We run a drone-racing school with its own repair bench. We need a bare 5-inch FPV racing quadcopter frame for build classes and full-throttle running on a tether; a free-flight batch may follow from the same drawings.

1. Volume and cost: 300 frames a year, at a making cost of 30 euros or less each, fasteners included.
2. Propellers: up to 5.1 inches (129.5 mm), turning 20 to 26 mm above the faces that the motors stand on. They must clear the frame and battery at full throttle.
3. Motors: up to 28 mm across, on four M3 screws on a 16 mm circle. Each pulls 15 N.
4. Hard landing: 100 N upward at one outer tip, without breakage.
5. Electronics: a flight stack up to 15 mm high, on M3 screws in a 30.5 mm or 20 mm square; a video transmitter up to 32 x 32 mm, on M2 screws in a 20 mm square.
6. Camera: 19 x 19 mm body, pivoting on screws at the middle of its sides, set by hand between 35 and 50 degrees upward and guarded at both sides.
7. Battery: up to 35 x 35 x 75 mm and 230 g, strapped on and held against 35 N.
8. Extra camera: two M3 holes 30 mm apart, near the front.
9. Mass and storage: 170 g or less bare; it must fit a 210 x 210 x 45 mm locker tray.
10. Repair: we pay for breakages. A pupil must be able to replace a broken motor support with one hand tool, leaving the flight stack in place.
11. Wiring: edges touched by motor wires, battery lead or straps must not cut them.
12. Maker: a general job shop with printing, turning, milling, routing, laser cutting, bending and moulding, and the usual suppliers of sheet, rubber, bar and fasteners.

The designer's answer:

**Finding room between the propellers**

The widest thing that must pass between the front propellers is the camera. A 19 mm camera with 1 mm of side play between two 2 mm side plates, with 0.3 mm for clamping, makes 24.3 mm. I put the motors on a true X with a 230 mm diagonal. Neighbouring shafts are then 230/√2 = 162.6 mm apart, and 129.5 mm propellers leave 33.1 mm between them. At 221 mm the blades would pass the cage by only 1.8 mm, and screw play and arm tilt could take up to 1.7 mm of that. At 210 mm the gap between the propellers falls to 19 mm and the blades hit the side plates. At 250 mm the frame would just outgrow the 210 mm tray.

There is no joint or drive in the frame, so the loads are simple: 15 N at each motor, 100 N at one tip, and 35 N from the battery.

**Arms that can be thrown away**

A single plate with four arms has the fewest joints, but it needs a 196 mm square of thick sheet, about 380 cm², and one broken arm scraps it. Four separate arms each need about 126 x 24 mm, 121 cm² in all, and only the broken one is replaced. With repairs on the school's bill and a 30 euro aim, I take separate arms.

They lie between a bottom and a middle plate. Each has an M3 screw 30.5 mm from the centre, which continues into an upright, and another at 14.1 mm, which enters a press nut sunk in the arm. The roots meet in mitres round a small four-toothed key, so once the play is used up, a sideways blow also reaches the other arms. The teeth lie 0.7 mm off the arm axes. An arm laid upside down meets its tooth 1.4 mm out of line and won't go home.

At the outer screw the arm is 14.7 mm wide, or 11.5 mm net of the hole. In 5.5 mm sheet, with chamfered edges, its section modulus is about 55 mm³. Thrust gives 15 x 84.5 / 55 = 23 MPa. The landing gives 100 x 99.8 / 55 = 181 MPa.

**Which sheet**

That second figure decides the material. Carbon-epoxy with 600 MPa in bending bears it. Phenolic laminate, at roughly 100 to 140 MPa, bears the thrust but not the landing, which would break an arm, perhaps under a turning propeller. Carbon costs several times as much, so I use it only where the landing load runs: in the arms, the bottom plate and the middle plate. The key is carbon too, since it must be as thick as the arms, and it comes from their offcuts. The top plate and the side plates are phenolic laminate. Arms of 8 mm laminate would survive at about 85 MPa, but they weigh some 17 g more than the carbon ones, and the plates that clamp them would still need carbon. A free-flight batch can use the same drawings, sheet and screws once the landing and arm resonance tests are passed.

At 300 sets a year, routing needs only a program. Moulds or blanking dies would have to be paid off over too few frames. Routing asks for flat parts, rounded inside corners and relieved slots, and I shape every plate for that.

**Two heights of bay**

A 15 mm stack with a thin nut of up to 1.8 mm below and another above needs 18.6 mm, so I use stock 20 mm uprights; 15 mm ones are too short. Six of them, 5 mm in diameter, carry the top plate. The stack screws are M3 x 22 countersunk, locked to the middle plate by thin nuts. Above those nuts 17.8 mm of thread is free at nominal sizes. Small recesses in the top plate leave 0.9 mm over the tips.

The camera needs more height. A 19 mm square turned to 45 degrees is 26.9 mm tall. So the middle plate stops at the front arms, and the bottom plate runs forward instead, which gives 28 mm under the top plate. The middle plate runs rearward as a tail for the transmitter. A 32 mm transmitter clears the tail uprights by 1.2 mm with its screws at mid-slot.

**Holding the camera without rattle**

Two side plates stand in slots in the top and bottom plates. Slots that accept normal sheet variation would leave them loose, and gluing them would spoil repair. I make the tongue between each pair of slots 20.3 mm wide and the two cross standoffs 20 mm long; 19 mm ones would leave a 19 mm camera no side play. Four screws then draw the side plates onto the tongues. With routing and standoff tolerances, 0.15 to 0.45 mm of pinch remains. The 9.5 mm openings take the user's camera inserts.

**Battery deck**

The top plate has four strap slots and a 20.7 x 10.6 mm lead opening. Over the 43.1 mm between uprights, 35 N gives at most 35 x 43.1 / 4 = 377 N mm. Beside the slots and the screw recesses at least 20.4 mm of the waist's width keeps its full thickness, so the stress is at most 18 MPa. The front slots end 7 mm from the middle, because at 10.4 mm they would open over the screw tips of a 20 mm stack. That leaves a bar 6.4 mm wide between them. If one strap takes all 35 N, the bar bears 35 x 22.6 / 4 = 198 N mm, or about 30 MPa. A 2 mm EPDM pad, cut from self-adhesive sheet, keeps the pack above the 1.65 mm screw heads if it shifts sideways.

Motor wires run along the arms, whose edges have 0.8 mm chamfers. The lead opening and strap slots are broken by 0.2 mm.

**Building and mending it**

Press nuts go into the arms first, and the stack screws, their nuts and the tail uprights onto the middle plate. The key and arms are laid on the bottom plate and held by the root screws. Then come the middle plate, the four uprights and the long screws. At 0.9 N m a long screw pulls about 0.9 / (0.2 x 0.003) = 1,500 N, against the 710 N that the landing puts on it. The side plates and top plate follow, then the cross standoffs from the front. The cage screws are tightened last, and the pad is stuck on.

To change an arm, its two screws come out from below with a 2 mm hexagon key, the motor is unscrewed, its wires are freed, and the arm slides outward. Spare arms must be supplied with their press nuts fitted. To lift the top plate, the cage screws must be slackened first. Its tail screws and the lower cage screws need a T8 driver.

**Check against the brief**

- Volume: met by routing and stock fasteners. Cost: not costed. Separate arms and the absence of tooling serve it; carbon must be priced against the 30 euros.
- Propellers: met by estimate, and to be tested at full throttle. At rest the closest gaps are 5.4 mm at the cage, 6.5 mm at the top plate's front corners and 6.6 mm at the tail. I estimate that screw play and arm tilt would take up to 1.9 mm even with laminate arms, which leaves 5.4 - 1.9 = 3.5 mm at the cage.
- Tether: not shown. Four motors pull 4 x 15 = 60 N, and the model has no tether point yet. The school must say how it ties the frame down, and the parts that take the pull must then be worked out.
- Motor pattern and thrust: met, 23 MPa in the arm against carbon's 600. Motor size: met, a 28 mm motor ends 115 + 14 = 129 mm out, inside the 131.5 mm tip. I estimate an arm resonance near 160 Hz in carbon, less whatever the plates give, which may trouble the flight controller; to be tested.
- Landing at 100 N: the arm's net section bears 181 MPa against carbon's 600, but the stress peak at the screw hole isn't in that sum; to be tested in arm and plates. The bottom and middle plates are carbon too, since by estimate they would have little or no margin in laminate at this load. Their outer plies run along the body, at 45 degrees to the arms, where carbon bears much less than 600 MPa, so a frame must be tested at 100 N on one tip.
- Stack: met, 17.8 - 1.8 = 16 mm after the top nut, or 15.5 mm with a screw 0.4 mm too short and a plate 0.1 mm too thick. Its screw heads are trapped over the arms, so changing a stack screw means lifting the middle plate. For a 20 mm stack the screws go into the inner holes before assembly; their tips then end 0.4 mm below the deck, beside the front strap slots. Plate covers them there, recessed as over the 30.5 mm pattern, since a screw may be 0.4 mm too long.
- Transmitter: met at mid-slot and forward of it; at the rear end of the slots a 32 mm board touches the tail uprights. The carbon under it conducts, so the board must stand on nuts or spacers, clear of the plate.
- Camera: angles met; at 35 degrees a 19 mm body clears the lower cross standoff by 0.2 mm. Width met: the cage closes to 20 mm at the standoffs, less up to 0.1 mm, and leaves the body at least 0.9 mm of side play there. The 2 mm side plates keep the cage as narrow outside as 2.5 mm ones on 19 mm standoffs would, but have only half their stiffness (0.8³ = 0.51); whether they guard the camera in a knock is to be tested. The pivot inserts are not part of the frame.
- Battery size: met if the pack's rear end lies no more than 45 mm behind the centre. Its corners then clear the propellers by 8.7 mm in plan at rest, more than play and tilt take up. Holding at 35 N: met in the plate, at most 18 + 30 = 48 MPa against the laminate's 100; strap grip to be tested.
- Extra camera holes: met, 30 mm apart. A nut underneath fits only with a flat towards the side plate, about 0.1 mm from it.
- Mass: met, about 143 g. Tray: met, 196 x 196 x 39 mm.
- Arm change: met, two frame screws and one key, provided that the motor's own screws take the same key.
- Edges: met for motor wires, on chamfers of 0.7 mm or more. Whether a 0.2 mm break spares the lead and straps must be tried by rubbing them under load, and the break widened if they fray. The cage plates' inner edges and the cage slots stay square, so the camera cable needs tape.
- Clamping: at full torque the uprights and the press nuts press about 150 MPa into the carbon, the uprights about 100 MPa into the laminate top plate, and the cross standoffs about 150 MPa into the laminate side plates. Settling is to be tested, and the screws should be checked after the first run.

**Carbon's price, the landing test and the tether**

Three things hold up the release most: carbon has still to be priced against the 30 euros, a frame has still to take 100 N on one tip, and the tether has no fixing point. The other tests listed above must be passed before it too.

design.py (build123d, millimetres) builds the pieces and their assembly, and ends with product, the parts list, where each made piece names the folder of its shop programs. Its other words: bodies: what moves as one, the first standing still; joins: how the copies of a body hold; joints: a tree, each at 0 in the pose drawn; order: each copy with the way it comes from, and how far; show: about six seconds of the product at work; carries: the load of its use; yearly: how many are made in a year; spec: the ratings, loads, sizes and flows of such a product.

FILE: design.py
"""The nose points to -y."""
from math import cos, radians, sin, sqrt, tan

from build123d import *


# Sheets and layers
# Arms, key, bottom and middle plates are cut from CARBON: matte 3K twill faces on a symmetric 0/90 core, whose outer plies run along
# the arms and the body; 50 GPa and 600 MPa in bending at least, thickness within 0.1.
CARBON = "T700 carbon-epoxy sheet, 3K twill"
LAMINATE = "phenolic laminate"
PLATE_T = 2.5
ARM_T = 5.5
CAGE_T = 2
PAD_T = 2
STANDOFF_L = 20
PLATE_CHAMFER = 0.7
ARM_CHAMFER = 0.8
KEY_CHAMFER = 0.4  # on its top face only
LEAD_IN = 0.3
EDGE_BREAK = 0.2  # where the battery's lead and straps pass
PLAY = 0.2  # between routed edges: tab ends, key teeth and mitres
SHEET_PLAY = 0.3  # outside a tab, whose sheet varies by 0.1

# Fasteners: 0.9 N m on the eight arm screws, 0.6 N m on the others
M3 = 3
M3_PITCH = 0.5
M3_CORE = 2.5
M3_CLEAR = 3.2
M2_CLEAR = 2.2
BUTTON_D, BUTTON_H = 5.7, 1.65  # ISO 7380 M3
BUTTON_RIM, BUTTON_CROWN_D, BUTTON_DOME_R = 0.4, 2.6, 2.3
WASHER_D, WASHER_T = 9, 0.8  # ISO 10673 type L, captive on the eight arm screws
STACK_HEAD_D = 6.72  # ISO 10642 M3
FLUSH_HEAD_D = 5  # small 90 degree head, at the nose and the tail ears
LOBE_OUTER_D, LOBE_INNER_D, LOBE_R, LOBE_DEPTH = 2.4, 1.75, 0.5, 0.8  # its T8 socket
SUNK = 0.1  # countersunk heads lie this far under the face
SUNK_CLEAR = 3.4
SOCKET_AF, SOCKET_DEPTH = 2, 1.1
NUT_AF, NUT_H, NUT_CHAMFER = 5.5, 1.5, 0.4
PRESS_NUT_D, PRESS_NUT_H = 5.56, 1.5  # KF2-M3 broaching nut for laminates
PRESS_SHANK_D, PRESS_SHANK_H = 4.3, 1.53  # its knurl is 4.68 over the teeth, which cut into the hole; drawn plain
PRESS_HOLE_D = 4.25  # left sharp for the knurl
SHORT_SCREW, ARM_SCREW = 8, 16  # on its washer, a short screw ends 0.8 under the middle plate
STACK_SCREW = 22  # 18 free over its nut, for a 16 mm stack and a thin nut
TIP_ROOM_D, TIP_ROOM_DEPTH = 4, 0.5  # under the top plate, over each stack screw

# Heights over the floor: the frame stands on the heads of its arm screws
BOTTOM_Z = BUTTON_H + WASHER_T
ARM_Z = BOTTOM_Z + PLATE_T
MIDDLE_Z = ARM_Z + ARM_T
BAY_Z = MIDDLE_Z + PLATE_T
TOP_Z = BAY_Z + STANDOFF_L
DECK_Z = TOP_Z + PLATE_T

# Hole patterns
DIAGONAL = 230
ARM_ANGLES = (45, 135, 225, 315)
MOTOR_R = DIAGONAL / 2
MOTOR_PCD = 16  # 22xx motor base, 4 x M3 on a 16 mm circle
MOTOR_BORE = 6
STACK = 30.5  # 30.5 x 30.5 M3 flight stack
MINI_STACK = 20  # 20 x 20 stack: M3 in the centre, M2 on the tail
POST_R = 30.5  # standoffs over the arms, from the centre
NUT_R = MINI_STACK / sqrt(2)
TAIL_POST = (9, 59.4)
VTX_Y, VTX_SLIDE = 39.7, 2.6  # middle of the tail pattern, and travel in its slots
MOUNT_HOLE = (15, -44.4)  # action camera mount

# Arm: along x from the frame's centre, half widths
ROOT_HALF = 9  # where the mitres of two arms part
NECK = (87.5, 5.5)  # narrowest place, where the arcs of shank and flare meet
SHOULDER = (107.5, 10.5)
GUARD = (127, 12)
ARM_TIP = 131.5
ARM_CORNER_R = 1.2
NUT_SEAT_D, NUT_SEAT_DEPTH = 6, 1.8
KEY_HUB = 5.2  # half the width of the key's square hub
KEY_TOOTH_W, KEY_REACH = 3.6, 8.6
KEY_OFFSET = 0.7  # tooth and fork lie off the arm's axis, so that an arm goes home only with its nut up
KEY_R = 1.3

# Ears of the bottom and middle plates, along an arm
EAR_HALF, EAR_CORNER, EAR_TIP = 7, 34.5, 37.5
EAR_CORNER_R, EAR_TIP_R = 1.5, 5
WAIST_HALF, WAIST_R = 20.7, 8  # middle plate
CROTCH, CROTCH_R = 12.5, 4  # bottom plate, between two arms
WEB_Y = 26  # bottom plate, between the rear arms: ends ahead of the transmitter's screws
FLANK_HALF, FLANK_R = 19.6, 5  # where nose and tail leave the ears
CHIN, CHIN_R = (16.7, -63.3), 6  # front corner of the bottom plate
TAIL_EAR_R = 4.2  # leaves a land of 0.9 round the flush head
TAIL_CORNER_X = 14.8  # middle plate, which lies under the propellers
TAIL_EDGE_Y, TAIL_BAY_SLOPE, TAIL_BAY_R = 58.5, 55, 3  # top plate; the same on the middle plate

# Top plate, half outline: x, y, corner radius
BROW = (18.3, -52, 6.5)
FRONT_EAR = [(19.8, -32, 10), (27.5, -21.4, 2), (18, -11.8, 6)]
REAR_EAR = [(18, 11.8, 6), (27.5, 21, 2), (17.6, 30, 6)]
TAIL_KNEE = (15.2, 50.5, 6)  # from here the sides run in to the ears
TAIL_NECK_Y, TAIL_NECK_R, TAIL_FLARE = 55.5, 4, 5
LEAD_HOLE_Y, LEAD_HOLE_L, LEAD_HOLE_W = -32, 20.7, 10.6

# Strap slots of top plate and pad, and the pad's half outline: x, y, corner radius
SLOT_X = 4.7
FRONT_SLOT = [(3.2, -5, 3), (7, -9, 1.5), (7, 13.8, 3), (3.2, 17.6, 1.5)]  # inside the screw tips of a 20 x 20 stack
REAR_SLOT = [(SLOT_X, 26, 1.5), (9.5, 29.8, 3), (7.8, 49.5, 1.4), (SLOT_X, 49.5, 1.4)]
PAD = [(17.4, -14.8, 2), (17.4, 12, 150), (14.5, 50, 5), (9, 54, 5)]

# Camera cage: y, and height over the underside of the bottom plate
# It is a split clamp. Top and bottom plate each have a tongue between their cage slots, CAGE_PINCH wider than the
# cross standoffs are long, and the four cross screws draw the cage plates onto both tongues. Routed width (0.05) and
# standoff (0.1) leave 0.15 to 0.45 of pinch, whatever the thickness of the sheets. The plates are drawn flat, before
# the screws close that gap.
CAGE_STANDOFF_L = 20
CAGE_PINCH = 0.3
CAGE_GAP = CAGE_STANDOFF_L + CAGE_PINCH  # the tongues' width: takes a 19 mm micro camera
CAGE_SLOT_W = CAGE_T + SHEET_PLAY
CAGE_SLOT_X = (CAGE_GAP + CAGE_SLOT_W) / 2
CAGE_H = DECK_Z - BOTTOM_Z
TAB_L = 6.4
TOP_TAB_Y, TOP_NOTCH_Y = -38.1, -47.6
BOTTOM_TAB_Y, BOTTOM_NOTCH_Y = -51, -59.6
TAB_R = 0.5
RELIEF_R = 0.75
UPPER_BAR = (-55.2, 32)
LOWER_BAR = (-74.5, 13.4)
CAMERA, CAMERA_D = (-61.3, 18.8), 9.5  # for the owner's camera inserts
CAGE_CHIN_Y, CAGE_CHIN_R, CAGE_RAKE = -67, 3, 45
NOSE_Y, NOSE_R = -79.8, 4
FACE_ARC = 50
CREST_H, CREST_FRONT, CREST_BACK, CREST_R = 36.5, -58, -54, 3
HEEL_Y = -44.6
BACK_ARC = 34
BACK_Y = -32

# Standoffs: round, M3 female at both ends
STANDOFF_D = 5
CAGE_STANDOFF_D = 4.5
THREAD_DEPTH = 8
END_CHAMFER = 0.1  # small, to leave a wide face on the plates


def on_arm(along, across, angle):
    """A point given along and across the arm at that angle."""
    a = radians(angle)
    return along * cos(a) - across * sin(a), along * sin(a) + across * cos(a)


def both_sides(*points):
    return [(side * x, y) for x, y in points for side in (1, -1)]


def square(pitch, y=0):
    return both_sides((pitch / 2, y - pitch / 2), (pitch / 2, y + pitch / 2))


POSTS = [on_arm(POST_R, 0, a) for a in ARM_ANGLES]
NUTS = [on_arm(NUT_R, 0, a) for a in ARM_ANGLES]
TAIL_POSTS = both_sides(TAIL_POST)
MOTOR_HOLES = [(MOTOR_R + x, y) for x, y in (on_arm(MOTOR_PCD / 2, 0, a) for a in ARM_ANGLES)]
STACK_SINK_D = STACK_HEAD_D + 2 * SUNK
FLUSH_HEAD_H = (FLUSH_HEAD_D - M3) / 2
FLUSH_SINK_D = FLUSH_HEAD_D + 2 * SUNK
TAIL_END_Y = TAIL_POST[1] + TAIL_EAR_R


def round_corners(sketch, corners):
    """Fillets the corner of the sketch being built that lies nearest to each x, y, radius."""
    for x, y, r in corners:
        if r:
            fillet(sketch.vertices().sort_by_distance((x, y, 0))[0], r)


def rounded(corners):
    """A polygon through corners x, y, radius."""
    with BuildSketch() as shape:
        with BuildLine():
            FilletPolyline([c[:2] for c in corners], radius=[c[2] for c in corners], close=True)
        make_face()
    return shape.sketch


def mirrored(half):
    """The corners of a whole outline, from those on its +x side, front to rear."""
    return half + [(-x, y, r) for x, y, r in reversed(half)]


def ear(angle):
    """The corners of the blunt point that covers an arm, anticlockwise."""
    return [(*on_arm(EAR_CORNER, -EAR_HALF, angle), EAR_CORNER_R), (*on_arm(EAR_TIP, 0, angle), EAR_TIP_R), (*on_arm(EAR_CORNER, EAR_HALF, angle), EAR_CORNER_R)]


def ear_corner(start, end):
    """The corner whose fillet runs round a tail standoff, between two edges that face those angles."""
    reach = TAIL_EAR_R / cos(radians(end - start) / 2)
    x, y = on_arm(reach, 0, (start + end) / 2)
    return TAIL_POST[0] + x, TAIL_POST[1] + y, TAIL_EAR_R


def tail_bay(corner):
    """Where the slope from an ear's corner meets the shallow bay between the two ears."""
    return corner[0] - (corner[1] - TAIL_EDGE_Y) / tan(radians(TAIL_BAY_SLOPE)), TAIL_EDGE_Y, TAIL_BAY_R


def arm_outline():
    hub, fork = KEY_HUB + PLAY / 2, (KEY_TOOTH_W + PLAY) / 2
    mitre = PLAY / sqrt(2)
    root, prong = (ROOT_HALF + mitre, ROOT_HALF), (hub, hub - mitre)
    with BuildSketch() as outline:
        with BuildLine():
            Polyline((hub, 0), prong, root)
            TangentArc(NECK, root, tangent=(-1, 0))
            TangentArc(NECK, SHOULDER, tangent=(1, 0))
            Polyline(SHOULDER, GUARD, (ARM_TIP, 0))
            mirror(about=Plane.XZ)
        make_face()
        with Locations((0, KEY_OFFSET)):
            SlotOverall(2 * KEY_REACH + PLAY, 2 * fork, mode=Mode.SUBTRACT)
        corners = [(prong, KEY_R), (root, ARM_CORNER_R), (SHOULDER, ARM_CORNER_R), (GUARD, ARM_CORNER_R)]
        round_corners(outline, [(hub, KEY_OFFSET + side * fork, KEY_R) for side in (1, -1)])
        round_corners(outline, [(x, side * y, r) for (x, y), r in corners for side in (1, -1)] + [(ARM_TIP, 0, ARM_CORNER_R)])
    return outline.sketch


def key_outline():
    with BuildSketch() as outline:
        Rectangle(2 * KEY_HUB, 2 * KEY_HUB)
        with PolarLocations(0, 4), Locations((KEY_REACH / 2, KEY_OFFSET)):
            SlotOverall(KEY_REACH, KEY_TOOTH_W)
        corners = [(KEY_HUB, KEY_OFFSET - KEY_TOOTH_W / 2), (KEY_HUB, KEY_OFFSET + KEY_TOOTH_W / 2), (KEY_HUB, KEY_HUB)]
        round_corners(outline, [(*on_arm(x, y, a), KEY_R) for x, y in corners for a in (0, 90, 180, 270)])
    return outline.sketch


def bottom_outline():
    front, rear = ear(-45), ear(45)
    flank = (FLANK_HALF, front[0][1], FLANK_R)
    back = (WEB_Y - EAR_HALF * sqrt(2), WEB_Y, WAIST_R)
    return rounded(mirrored([(*CHIN, CHIN_R), flank, *front[1:], (CROTCH, 0, CROTCH_R), *rear, back]))


def middle_outline():
    front, rear = ear(-45), ear(45)
    join = WAIST_HALF - EAR_HALF * sqrt(2)
    inner = ear_corner(90, 90 + TAIL_BAY_SLOPE)
    tail = [(FLANK_HALF, rear[2][1], FLANK_R), (TAIL_CORNER_X, TAIL_END_Y, TAIL_EAR_R), inner, tail_bay(inner)]
    return rounded(mirrored([(join, -WAIST_HALF, WAIST_R), *front, (WAIST_HALF, -join, WAIST_R), (WAIST_HALF, join, WAIST_R), *rear[:2], *tail]))


def top_outline():
    apex = ear_corner(-TAIL_FLARE, 90 + TAIL_BAY_SLOPE)
    neck = (apex[0] - (apex[1] - TAIL_NECK_Y) * tan(radians(TAIL_FLARE)), TAIL_NECK_Y, TAIL_NECK_R)
    return rounded(mirrored([BROW, *FRONT_EAR, *REAR_EAR, TAIL_KNEE, neck, apex, tail_bay(apex)]))


def strap_slots():
    with BuildSketch() as slots:
        add(rounded(FRONT_SLOT))
        add(rounded(REAR_SLOT))
        mirror(about=Plane.YZ)
    return slots.sketch


def lead_hole():
    with BuildSketch() as hole:
        with Locations((0, LEAD_HOLE_Y)):
            SlotOverall(LEAD_HOLE_L, LEAD_HOLE_W, rotation=90)
    return hole.sketch


def vtx_slots():
    with BuildSketch() as slots:
        with Locations(square(MINI_STACK, VTX_Y)):
            SlotCenterToCenter(VTX_SLIDE, M2_CLEAR, rotation=90)
    return slots.sketch


def cage_slots(tab_y, notch_y, edge_y):
    """For each cage plate a slot and a notch open to the front edge, with relieved corners."""
    width, length = CAGE_SLOT_W, TAB_L + PLAY
    notch_end = notch_y + PLAY / 2
    notch_l = notch_end - edge_y + CAGE_T
    reliefs = (tab_y - length / 2 + RELIEF_R, tab_y + length / 2 - RELIEF_R, notch_end - RELIEF_R)
    with BuildSketch() as slots:
        with Locations(both_sides((CAGE_SLOT_X, tab_y))):
            Rectangle(width, length)
        with Locations(both_sides((CAGE_SLOT_X, notch_end - notch_l / 2))):
            Rectangle(width, notch_l)
        with Locations(both_sides(*[(CAGE_SLOT_X, y) for y in reliefs])):
            SlotCenterToCenter(width, 2 * RELIEF_R)
    return slots.sketch


def cage_outline():
    """A cage plate seen from +x: the sketch's x is the frame's y."""
    low, high = PLATE_T, CAGE_H - PLATE_T
    nose = (NOSE_Y, (CAGE_CHIN_Y - NOSE_Y) * tan(radians(CAGE_RAKE)))
    crest = (CREST_FRONT, CREST_H)
    b0, b1 = BOTTOM_TAB_Y - TAB_L / 2, BOTTOM_TAB_Y + TAB_L / 2
    t0, t1 = TOP_TAB_Y - TAB_L / 2, TOP_TAB_Y + TAB_L / 2
    with BuildSketch() as outline:
        with BuildLine():
            Polyline(nose, (CAGE_CHIN_Y, 0), (BOTTOM_NOTCH_Y, 0), (BOTTOM_NOTCH_Y, low), (b0, low), (b0, 0), (b1, 0), (b1, low), (HEEL_Y, low))
            RadiusArc((HEEL_Y, low), (BACK_Y, high - low), BACK_ARC)
            Polyline((BACK_Y, high - low), (BACK_Y, high), (t1, high), (t1, CAGE_H), (t0, CAGE_H), (t0, high), (TOP_NOTCH_Y, high), (TOP_NOTCH_Y, CAGE_H - TAB_R), (CREST_BACK, CREST_H), crest)
            RadiusArc(crest, nose, -FACE_ARC)
        make_face()
        round_corners(outline, [(*nose, NOSE_R), (CAGE_CHIN_Y, 0, CAGE_CHIN_R), (*crest, CREST_R), (CREST_BACK, CREST_H, CREST_R)])
        round_corners(outline, [(y, 0, TAB_R) for y in (BOTTOM_NOTCH_Y, b0, b1)] + [(y, CAGE_H, TAB_R) for y in (t0, t1)])
    return outline.sketch


def cage_reliefs():
    """Middles of the reliefs at the roots of a cage plate's tabs, which let its shoulders seat."""
    reach = TAB_L / 2 + RELIEF_R
    low = [(y, PLATE_T) for y in (BOTTOM_NOTCH_Y + RELIEF_R, BOTTOM_TAB_Y - reach, BOTTOM_TAB_Y + reach)]
    high = [(y, CAGE_H - PLATE_T) for y in (TOP_NOTCH_Y + RELIEF_R, TOP_TAB_Y - reach, TOP_TAB_Y + reach)]
    return low + high


def rims(part):
    """The outer edges of a flat part's two faces."""
    faces = part.faces().sort_by(Axis.Z)
    return faces[0].outer_wire().edges() + faces[-1].outer_wire().edges()


def make_arm():
    with BuildPart() as arm:
        extrude(arm_outline(), ARM_T, dir=(0, 0, 1))
        chamfer(rims(arm), ARM_CHAMFER)
        with Locations((0, 0, ARM_T)):
            with Locations((MOTOR_R, 0)):
                Hole(MOTOR_BORE / 2)
            with Locations(*MOTOR_HOLES, (POST_R, 0)):
                Hole(M3_CLEAR / 2)
            with Locations((NUT_R, 0)):  # seat of the press nut
                CounterBoreHole(PRESS_HOLE_D / 2, NUT_SEAT_D / 2, NUT_SEAT_DEPTH)
        circles = arm.edges().filter_by(GeomType.CIRCLE).filter_by(lambda e: abs(e.arc_center.X - NUT_R) < PLAY)
        chamfer(circles.sort_by(Axis.Z)[-1], LEAD_IN)
    return arm.part


def make_key():
    # One tooth lies in the fork of each arm root
    with BuildPart() as key:
        extrude(key_outline(), ARM_T, dir=(0, 0, 1))
        chamfer(key.faces().sort_by(Axis.Z)[-1].edges(), KEY_CHAMFER)
    return key.part


def make_bottom_plate():
    with BuildPart() as plate:
        extrude(bottom_outline(), PLATE_T, dir=(0, 0, 1))
        chamfer(rims(plate), PLATE_CHAMFER)
        extrude(cage_slots(BOTTOM_TAB_Y, BOTTOM_NOTCH_Y, CHIN[1]), PLATE_T, dir=(0, 0, 1), mode=Mode.SUBTRACT)
        with Locations((0, 0, PLATE_T)), Locations(*POSTS, *NUTS):
            Hole(M3_CLEAR / 2)
    return plate.part


def make_middle_plate():
    with BuildPart() as plate:
        extrude(middle_outline(), PLATE_T, dir=(0, 0, 1))
        chamfer(rims(plate), PLATE_CHAMFER)
        extrude(vtx_slots(), PLATE_T, dir=(0, 0, 1), mode=Mode.SUBTRACT)
        with Locations((0, 0, PLATE_T)), Locations(*POSTS, *TAIL_POSTS):
            Hole(M3_CLEAR / 2)
        with Locations([Location(p, (180, 0, 0)) for p in square(STACK) + square(MINI_STACK)]):  # sunk from below
            CounterSinkHole(SUNK_CLEAR / 2, STACK_SINK_D / 2, counter_sink_angle=90)
    return plate.part


def make_top_plate():
    with BuildPart() as plate:
        extrude(top_outline(), PLATE_T, dir=(0, 0, 1))
        chamfer(rims(plate), PLATE_CHAMFER)
        for opening in (strap_slots(), lead_hole()):
            extrude(opening, PLATE_T, dir=(0, 0, 1), mode=Mode.SUBTRACT)
        chamfer([e for face in plate.faces().filter_by(Plane.XY) for wire in face.inner_wires() for e in wire.edges()], EDGE_BREAK)
        extrude(cage_slots(TOP_TAB_Y, TOP_NOTCH_Y, BROW[1]), PLATE_T, dir=(0, 0, 1), mode=Mode.SUBTRACT)
        with Locations((0, 0, PLATE_T)):
            with Locations(*POSTS, *both_sides(MOUNT_HOLE)):
                Hole(M3_CLEAR / 2)
            with Locations(TAIL_POSTS):
                CounterSinkHole(M3_CLEAR / 2, FLUSH_SINK_D / 2, counter_sink_angle=90)
        with BuildSketch(), Locations(square(STACK) + square(MINI_STACK)):
            Circle(TIP_ROOM_D / 2)
        extrude(amount=TIP_ROOM_DEPTH, mode=Mode.SUBTRACT)
    return plate.part


def make_left_cage_plate():
    """Lies flat, its outer face up."""
    with BuildPart() as plate:
        extrude(cage_outline(), CAGE_T, dir=(0, 0, 1))
        chamfer(plate.faces().sort_by(Axis.Z)[-1].edges(), LEAD_IN)
        with Locations((0, 0, CAGE_T)):
            with Locations(cage_reliefs()):
                Hole(RELIEF_R)
            with Locations(CAMERA):
                Hole(CAMERA_D / 2)
            with Locations(UPPER_BAR):
                Hole(M3_CLEAR / 2)
            with Locations(LOWER_BAR):
                CounterSinkHole(M3_CLEAR / 2, FLUSH_SINK_D / 2, counter_sink_angle=90)
    return plate.part


def make_right_cage_plate():
    left = make_left_cage_plate()
    with BuildPart() as plate:
        mirror(left, about=Plane.YZ)
    return plate.part


def pad_outline():
    with BuildSketch() as outline:
        add(rounded(mirrored(PAD)))
        add(strap_slots(), mode=Mode.SUBTRACT)
    return outline.sketch


def make_battery_pad():
    with BuildPart() as pad:
        extrude(pad_outline(), PAD_T, dir=(0, 0, 1))
    return pad.part


# Standard parts
def standoff(diameter, length):
    with BuildPart() as post:
        Cylinder(diameter / 2, length, align=(Align.CENTER, Align.CENTER, Align.MIN))
        chamfer(post.edges().filter_by(GeomType.CIRCLE), END_CHAMFER)
        with Locations(Location((0, 0, length)), Location((0, 0, 0), (180, 0, 0))):
            Hole(M3_CORE / 2)
            CounterSinkHole(M3 / 2, M3_CLEAR / 2, THREAD_DEPTH, counter_sink_angle=90)
    return post.part


def make_standoff():
    return standoff(STANDOFF_D, STANDOFF_L)


def make_cage_standoff():
    return standoff(CAGE_STANDOFF_D, CAGE_STANDOFF_L)


def screw(head, length, top, socket, socket_depth=SOCKET_DEPTH):
    """head: the radius and height of its corners, from the shank to the rim."""
    with BuildPart() as part:
        with BuildSketch(Plane.XZ):
            with BuildLine():
                Polyline((0, top), (0, -length), (M3 / 2 - LEAD_IN, -length), (M3 / 2, LEAD_IN - length), *head)
                if head[-1][1] < top:
                    RadiusArc(head[-1], (BUTTON_CROWN_D / 2, top), -BUTTON_DOME_R)
                    Line((BUTTON_CROWN_D / 2, top), (0, top))
                else:
                    Line(head[-1], (0, top))
            make_face()
        revolve(axis=Axis.Z)
        extrude(socket.moved(Location((0, 0, top))), socket_depth, dir=(0, 0, -1), mode=Mode.SUBTRACT)
    return part.part


def hexagon_socket():
    with BuildSketch() as socket:
        RegularPolygon(SOCKET_AF / 2, 6, major_radius=False)
    return socket.sketch


def six_lobe_socket():
    with BuildSketch() as socket:
        Circle(LOBE_OUTER_D / 2)
        with PolarLocations(LOBE_INNER_D / 2 + LOBE_R, 6):
            Circle(LOBE_R, mode=Mode.SUBTRACT)
    return socket.sketch


def make_short_screw():
    return screw([(M3 / 2, 0), (BUTTON_D / 2, 0), (BUTTON_D / 2, BUTTON_RIM)], SHORT_SCREW, BUTTON_H, hexagon_socket())


def washer_screw(length):
    """A button screw with its captive washer, which bears at z = 0."""
    head = [(M3 / 2, 0), (WASHER_D / 2, 0), (WASHER_D / 2, WASHER_T), (BUTTON_D / 2, WASHER_T), (BUTTON_D / 2, WASHER_T + BUTTON_RIM)]
    return screw(head, length - WASHER_T, WASHER_T + BUTTON_H, hexagon_socket())


def make_root_screw():
    return washer_screw(SHORT_SCREW)


def make_arm_screw():
    return washer_screw(ARM_SCREW)


def make_flush_screw():
    return screw([(M3 / 2, -FLUSH_HEAD_H), (FLUSH_HEAD_D / 2, 0)], SHORT_SCREW, 0, six_lobe_socket(), LOBE_DEPTH)


def make_stack_screw():
    return screw([(M3 / 2, (M3 - STACK_HEAD_D) / 2), (STACK_HEAD_D / 2, 0)], STACK_SCREW, 0, hexagon_socket())


def make_stack_nut():
    with BuildPart() as nut:
        Cylinder(NUT_AF / sqrt(3), NUT_H, align=(Align.CENTER, Align.CENTER, Align.MIN))
        chamfer(nut.edges().filter_by(GeomType.CIRCLE), NUT_CHAMFER)
        with BuildSketch():
            RegularPolygon(NUT_AF / 2, 6, major_radius=False)
            Circle(M3 / 2, mode=Mode.SUBTRACT)
        extrude(amount=NUT_H, mode=Mode.INTERSECT)
    return nut.part


def make_press_nut():
    with BuildPart() as nut:
        Cylinder(PRESS_NUT_D / 2, PRESS_NUT_H, align=(Align.CENTER, Align.CENTER, Align.MIN))
        Cylinder(PRESS_SHANK_D / 2, PRESS_SHANK_H, align=(Align.CENTER, Align.CENTER, Align.MAX))
        Hole(M3 / 2)
    return nut.part


def upright(point, z, angle=0):
    return Location((*point, z), (0, 0, angle))


def inverted(point, z):
    return Location((*point, z), (180, 0, 0))


def across(x, bar, side):
    """On the axis of a cage standoff, pointing to that side."""
    return Location((x, bar[0], BOTTOM_Z + bar[1]), (0, 90 * side, 0))


def cage_side(side):
    return Plane((side * CAGE_GAP / 2, 0, BOTTOM_Z), x_dir=(0, side, 0), z_dir=(side, 0, 0)).location


CENTRE = (0, 0)
CAGE_FACE = CAGE_GAP / 2 + CAGE_T
SIDES = (1, -1)

if __name__ == "__main__":
    arm, post, bar = make_arm(), make_standoff(), make_cage_standoff()
    short_screw, root_screw, arm_screw, flush_screw = make_short_screw(), make_root_screw(), make_arm_screw(), make_flush_screw()
    stack_screw, stack_nut, press_nut = make_stack_screw(), make_stack_nut(), make_press_nut()
    assembly = Compound(children=[
        upright(CENTRE, BOTTOM_Z) * make_bottom_plate(),  # Bottom plate-1
        upright(CENTRE, ARM_Z, ARM_ANGLES[0]) * make_key(),  # Key-1
        *[upright(CENTRE, ARM_Z, a) * arm for a in ARM_ANGLES],  # Arm
        *[upright(p, MIDDLE_Z - NUT_SEAT_DEPTH) * press_nut for p in NUTS],  # Press nut
        *[inverted(p, BOTTOM_Z) * root_screw for p in NUTS],  # Root screw
        upright(CENTRE, MIDDLE_Z) * make_middle_plate(),  # Middle plate-1
        *[inverted(p, MIDDLE_Z + SUNK) * stack_screw for p in square(STACK)],  # Stack screw
        *[upright(p, BAY_Z) * stack_nut for p in square(STACK)],  # Stack nut
        *[upright(p, BAY_Z) * post for p in POSTS + TAIL_POSTS],  # Standoff
        *[inverted(p, BOTTOM_Z) * arm_screw for p in POSTS],  # Arm screw
        *[inverted(p, MIDDLE_Z) * short_screw for p in TAIL_POSTS],  # Button screw
        cage_side(1) * make_left_cage_plate(),  # Left cage plate-1
        cage_side(-1) * make_right_cage_plate(),  # Right cage plate-1
        *[across(-CAGE_STANDOFF_L / 2, b, 1) * bar for b in (UPPER_BAR, LOWER_BAR)],  # Cage standoff
        *[across(s * CAGE_FACE, UPPER_BAR, s) * short_screw for s in SIDES],  # Button screw
        *[across(s * (CAGE_FACE - SUNK), LOWER_BAR, s) * flush_screw for s in SIDES],  # Flush screw
        upright(CENTRE, TOP_Z) * make_top_plate(),  # Top plate-1
        *[upright(p, DECK_Z) * short_screw for p in POSTS],  # Button screw
        *[upright(p, DECK_Z - SUNK) * flush_screw for p in TAIL_POSTS],  # Flush screw
        upright(CENTRE, DECK_Z) * make_battery_pad(),  # Battery pad-1
    ])


def copies(name, first, last):
    return [f"{name}-{n}" for n in range(first, last + 1)]


def put(names, way, travel):
    return {"put": names, "from": way, "travel": travel}


def routed(folder, material):
    return {"folder": folder, "material": material, "finish": "#2b2b2d plastic"}


def m3_thread(male, start, end):
    return {"male": male, "d": M3, "pitch": M3_PITCH, "from": [0, 0, start], "to": [0, 0, end]}


def bought_standoff(diameter, length):
    return {"bought": f"round standoff M3 female-female, {diameter} x {length}", "material": "aluminium 6061-T6", "finish": "black anodised",
            "threads": [m3_thread(False, 0, THREAD_DEPTH), m3_thread(False, length, length - THREAD_DEPTH)]}


def bought_screw(name, start, end):
    return {"bought": name, "material": "bolt steel 23MnB4", "finish": BLACK, "threads": [m3_thread(True, start, end)]}


UP, DOWN, LEFT, RIGHT, FRONT = [0, 0, 1], [0, 0, -1], [1, 0, 0], [-1, 0, 0], [0, -1, 0]
BLACK = "blackened steel"
THRUST = 15  # N, one 2207 motor with a 5.1 inch propeller at full throttle
KNOCK = 100  # N, a 650 g craft that lands on one arm tip at 15 g
BATTERY = 35  # N, a 230 g pack in a 15 g pull-out

# The frame is sold bare: motors, propellers, boards, camera, battery and wiring are the owner's.
# It has no joint, drive or supply rail of its own. An arm slides out along its length once its two screws are out.
product = {
    "name": "5-inch FPV quadcopter frame",
    "yearly": 300,
    "pieces": {
        "Arm": routed("arm", CARBON),
        "Key": routed("key", CARBON),
        "Bottom plate": routed("bottom_plate", CARBON),
        "Middle plate": routed("middle_plate", CARBON),
        "Top plate": routed("top_plate", LAMINATE),
        "Left cage plate": routed("left_cage_plate", LAMINATE),
        "Right cage plate": routed("right_cage_plate", LAMINATE),
        "Battery pad": {"folder": "battery_pad", "material": "rubber EPDM", "finish": "#3a3a3a rubber"},
        "Standoff": bought_standoff(STANDOFF_D, STANDOFF_L),
        "Cage standoff": bought_standoff(CAGE_STANDOFF_D, CAGE_STANDOFF_L),
        "Press nut": {"bought": "broaching press nut KF2-M3, knurled shank", "material": "free-cutting steel 11SMnPb30", "finish": "zinc steel",
                      "threads": [m3_thread(False, PRESS_NUT_H, -PRESS_SHANK_H)]},
        "Button screw": {"bought": f"ISO7380 M3x{SHORT_SCREW}", "finish": BLACK},
        "Root screw": bought_screw(f"button head SEMS screw M3x{SHORT_SCREW} with captive washer", 0, WASHER_T - SHORT_SCREW),
        "Arm screw": bought_screw(f"button head SEMS screw M3x{ARM_SCREW} with captive washer", 0, WASHER_T - ARM_SCREW),
        "Stack screw": {"bought": f"ISO10642 M3x{STACK_SCREW}", "finish": BLACK},
        "Stack nut": {"bought": "ISO4035 M3", "finish": BLACK},
        "Flush screw": bought_screw(f"small-head countersunk T8 screw M3x{SHORT_SCREW}, head {FLUSH_HEAD_D}", -FLUSH_HEAD_H, -SHORT_SCREW),
    },
    "bodies": {"frame": ["Bottom plate-1"]},
    "joins": [*[[f"Press nut-{n}", f"Arm-{n}", "press"] for n in range(1, 5)], ["Battery pad-1", "Top plate-1", "glue"]],
    "joints": [],
    "order": [
        *[{"group": f"arm {n}", "steps": [{"put": [f"Arm-{n}"]}, put([f"Press nut-{n}"], UP, 10)]} for n in range(1, 5)],
        {"group": "middle", "steps": [
            {"put": ["Middle plate-1"]},
            put(copies("Stack screw", 1, 4), DOWN, 25),
            put(copies("Stack nut", 1, 4), UP, 25),
            put(copies("Standoff", 5, 6), UP, 10),
            put(copies("Button screw", 1, 2), DOWN, 15)]},
        {"put": ["Bottom plate-1"]},
        put(["Key-1"], UP, 15),
        *[step for n in range(1, 5) for step in (put([f"@arm {n}"], UP, 15), put([f"Root screw-{n}"], DOWN, 15))],
        put(["@middle"], UP, 15),
        put(copies("Standoff", 1, 4), UP, 25),
        put(copies("Arm screw", 1, 4), DOWN, 20),
        put(["Left cage plate-1", "Right cage plate-1"], UP, 40),
        put(["Top plate-1"], UP, 15),
        put(copies("Button screw", 5, 8) + copies("Flush screw", 3, 4), UP, 15),
        put(copies("Cage standoff", 1, 2), FRONT, 30),  # the cage is drawn shut last, on the seated plates
        put(["Button screw-3", "Flush screw-1"], LEFT, 15),
        put(["Button screw-4", "Flush screw-2"], RIGHT, 15),
        put(["Battery pad-1"], UP, 10),
    ],
    "show": [],  # nothing of the frame moves
    "carries": [{"on": ["Battery pad-1"], "newtons": BATTERY}],
    "spec": {
        "grams": 143,
        "mates": [["Arm-1", f"PCD {MOTOR_PCD}"], ["Middle plate-1", f"holes {STACK}"], ["Middle plate-1", f"holes {MINI_STACK}"]],
        "loads": [
            *[{"on": f"Arm-{n}", "newtons": THRUST, "way": UP, "at": [*on_arm(MOTOR_R, 0, a), MIDDLE_Z]} for n, a in enumerate(ARM_ANGLES, 1)],
            {"on": "Arm-1", "newtons": KNOCK, "way": UP, "at": [*on_arm(ARM_TIP - ARM_CORNER_R, 0, ARM_ANGLES[0]), ARM_Z]},
        ],
    },
}
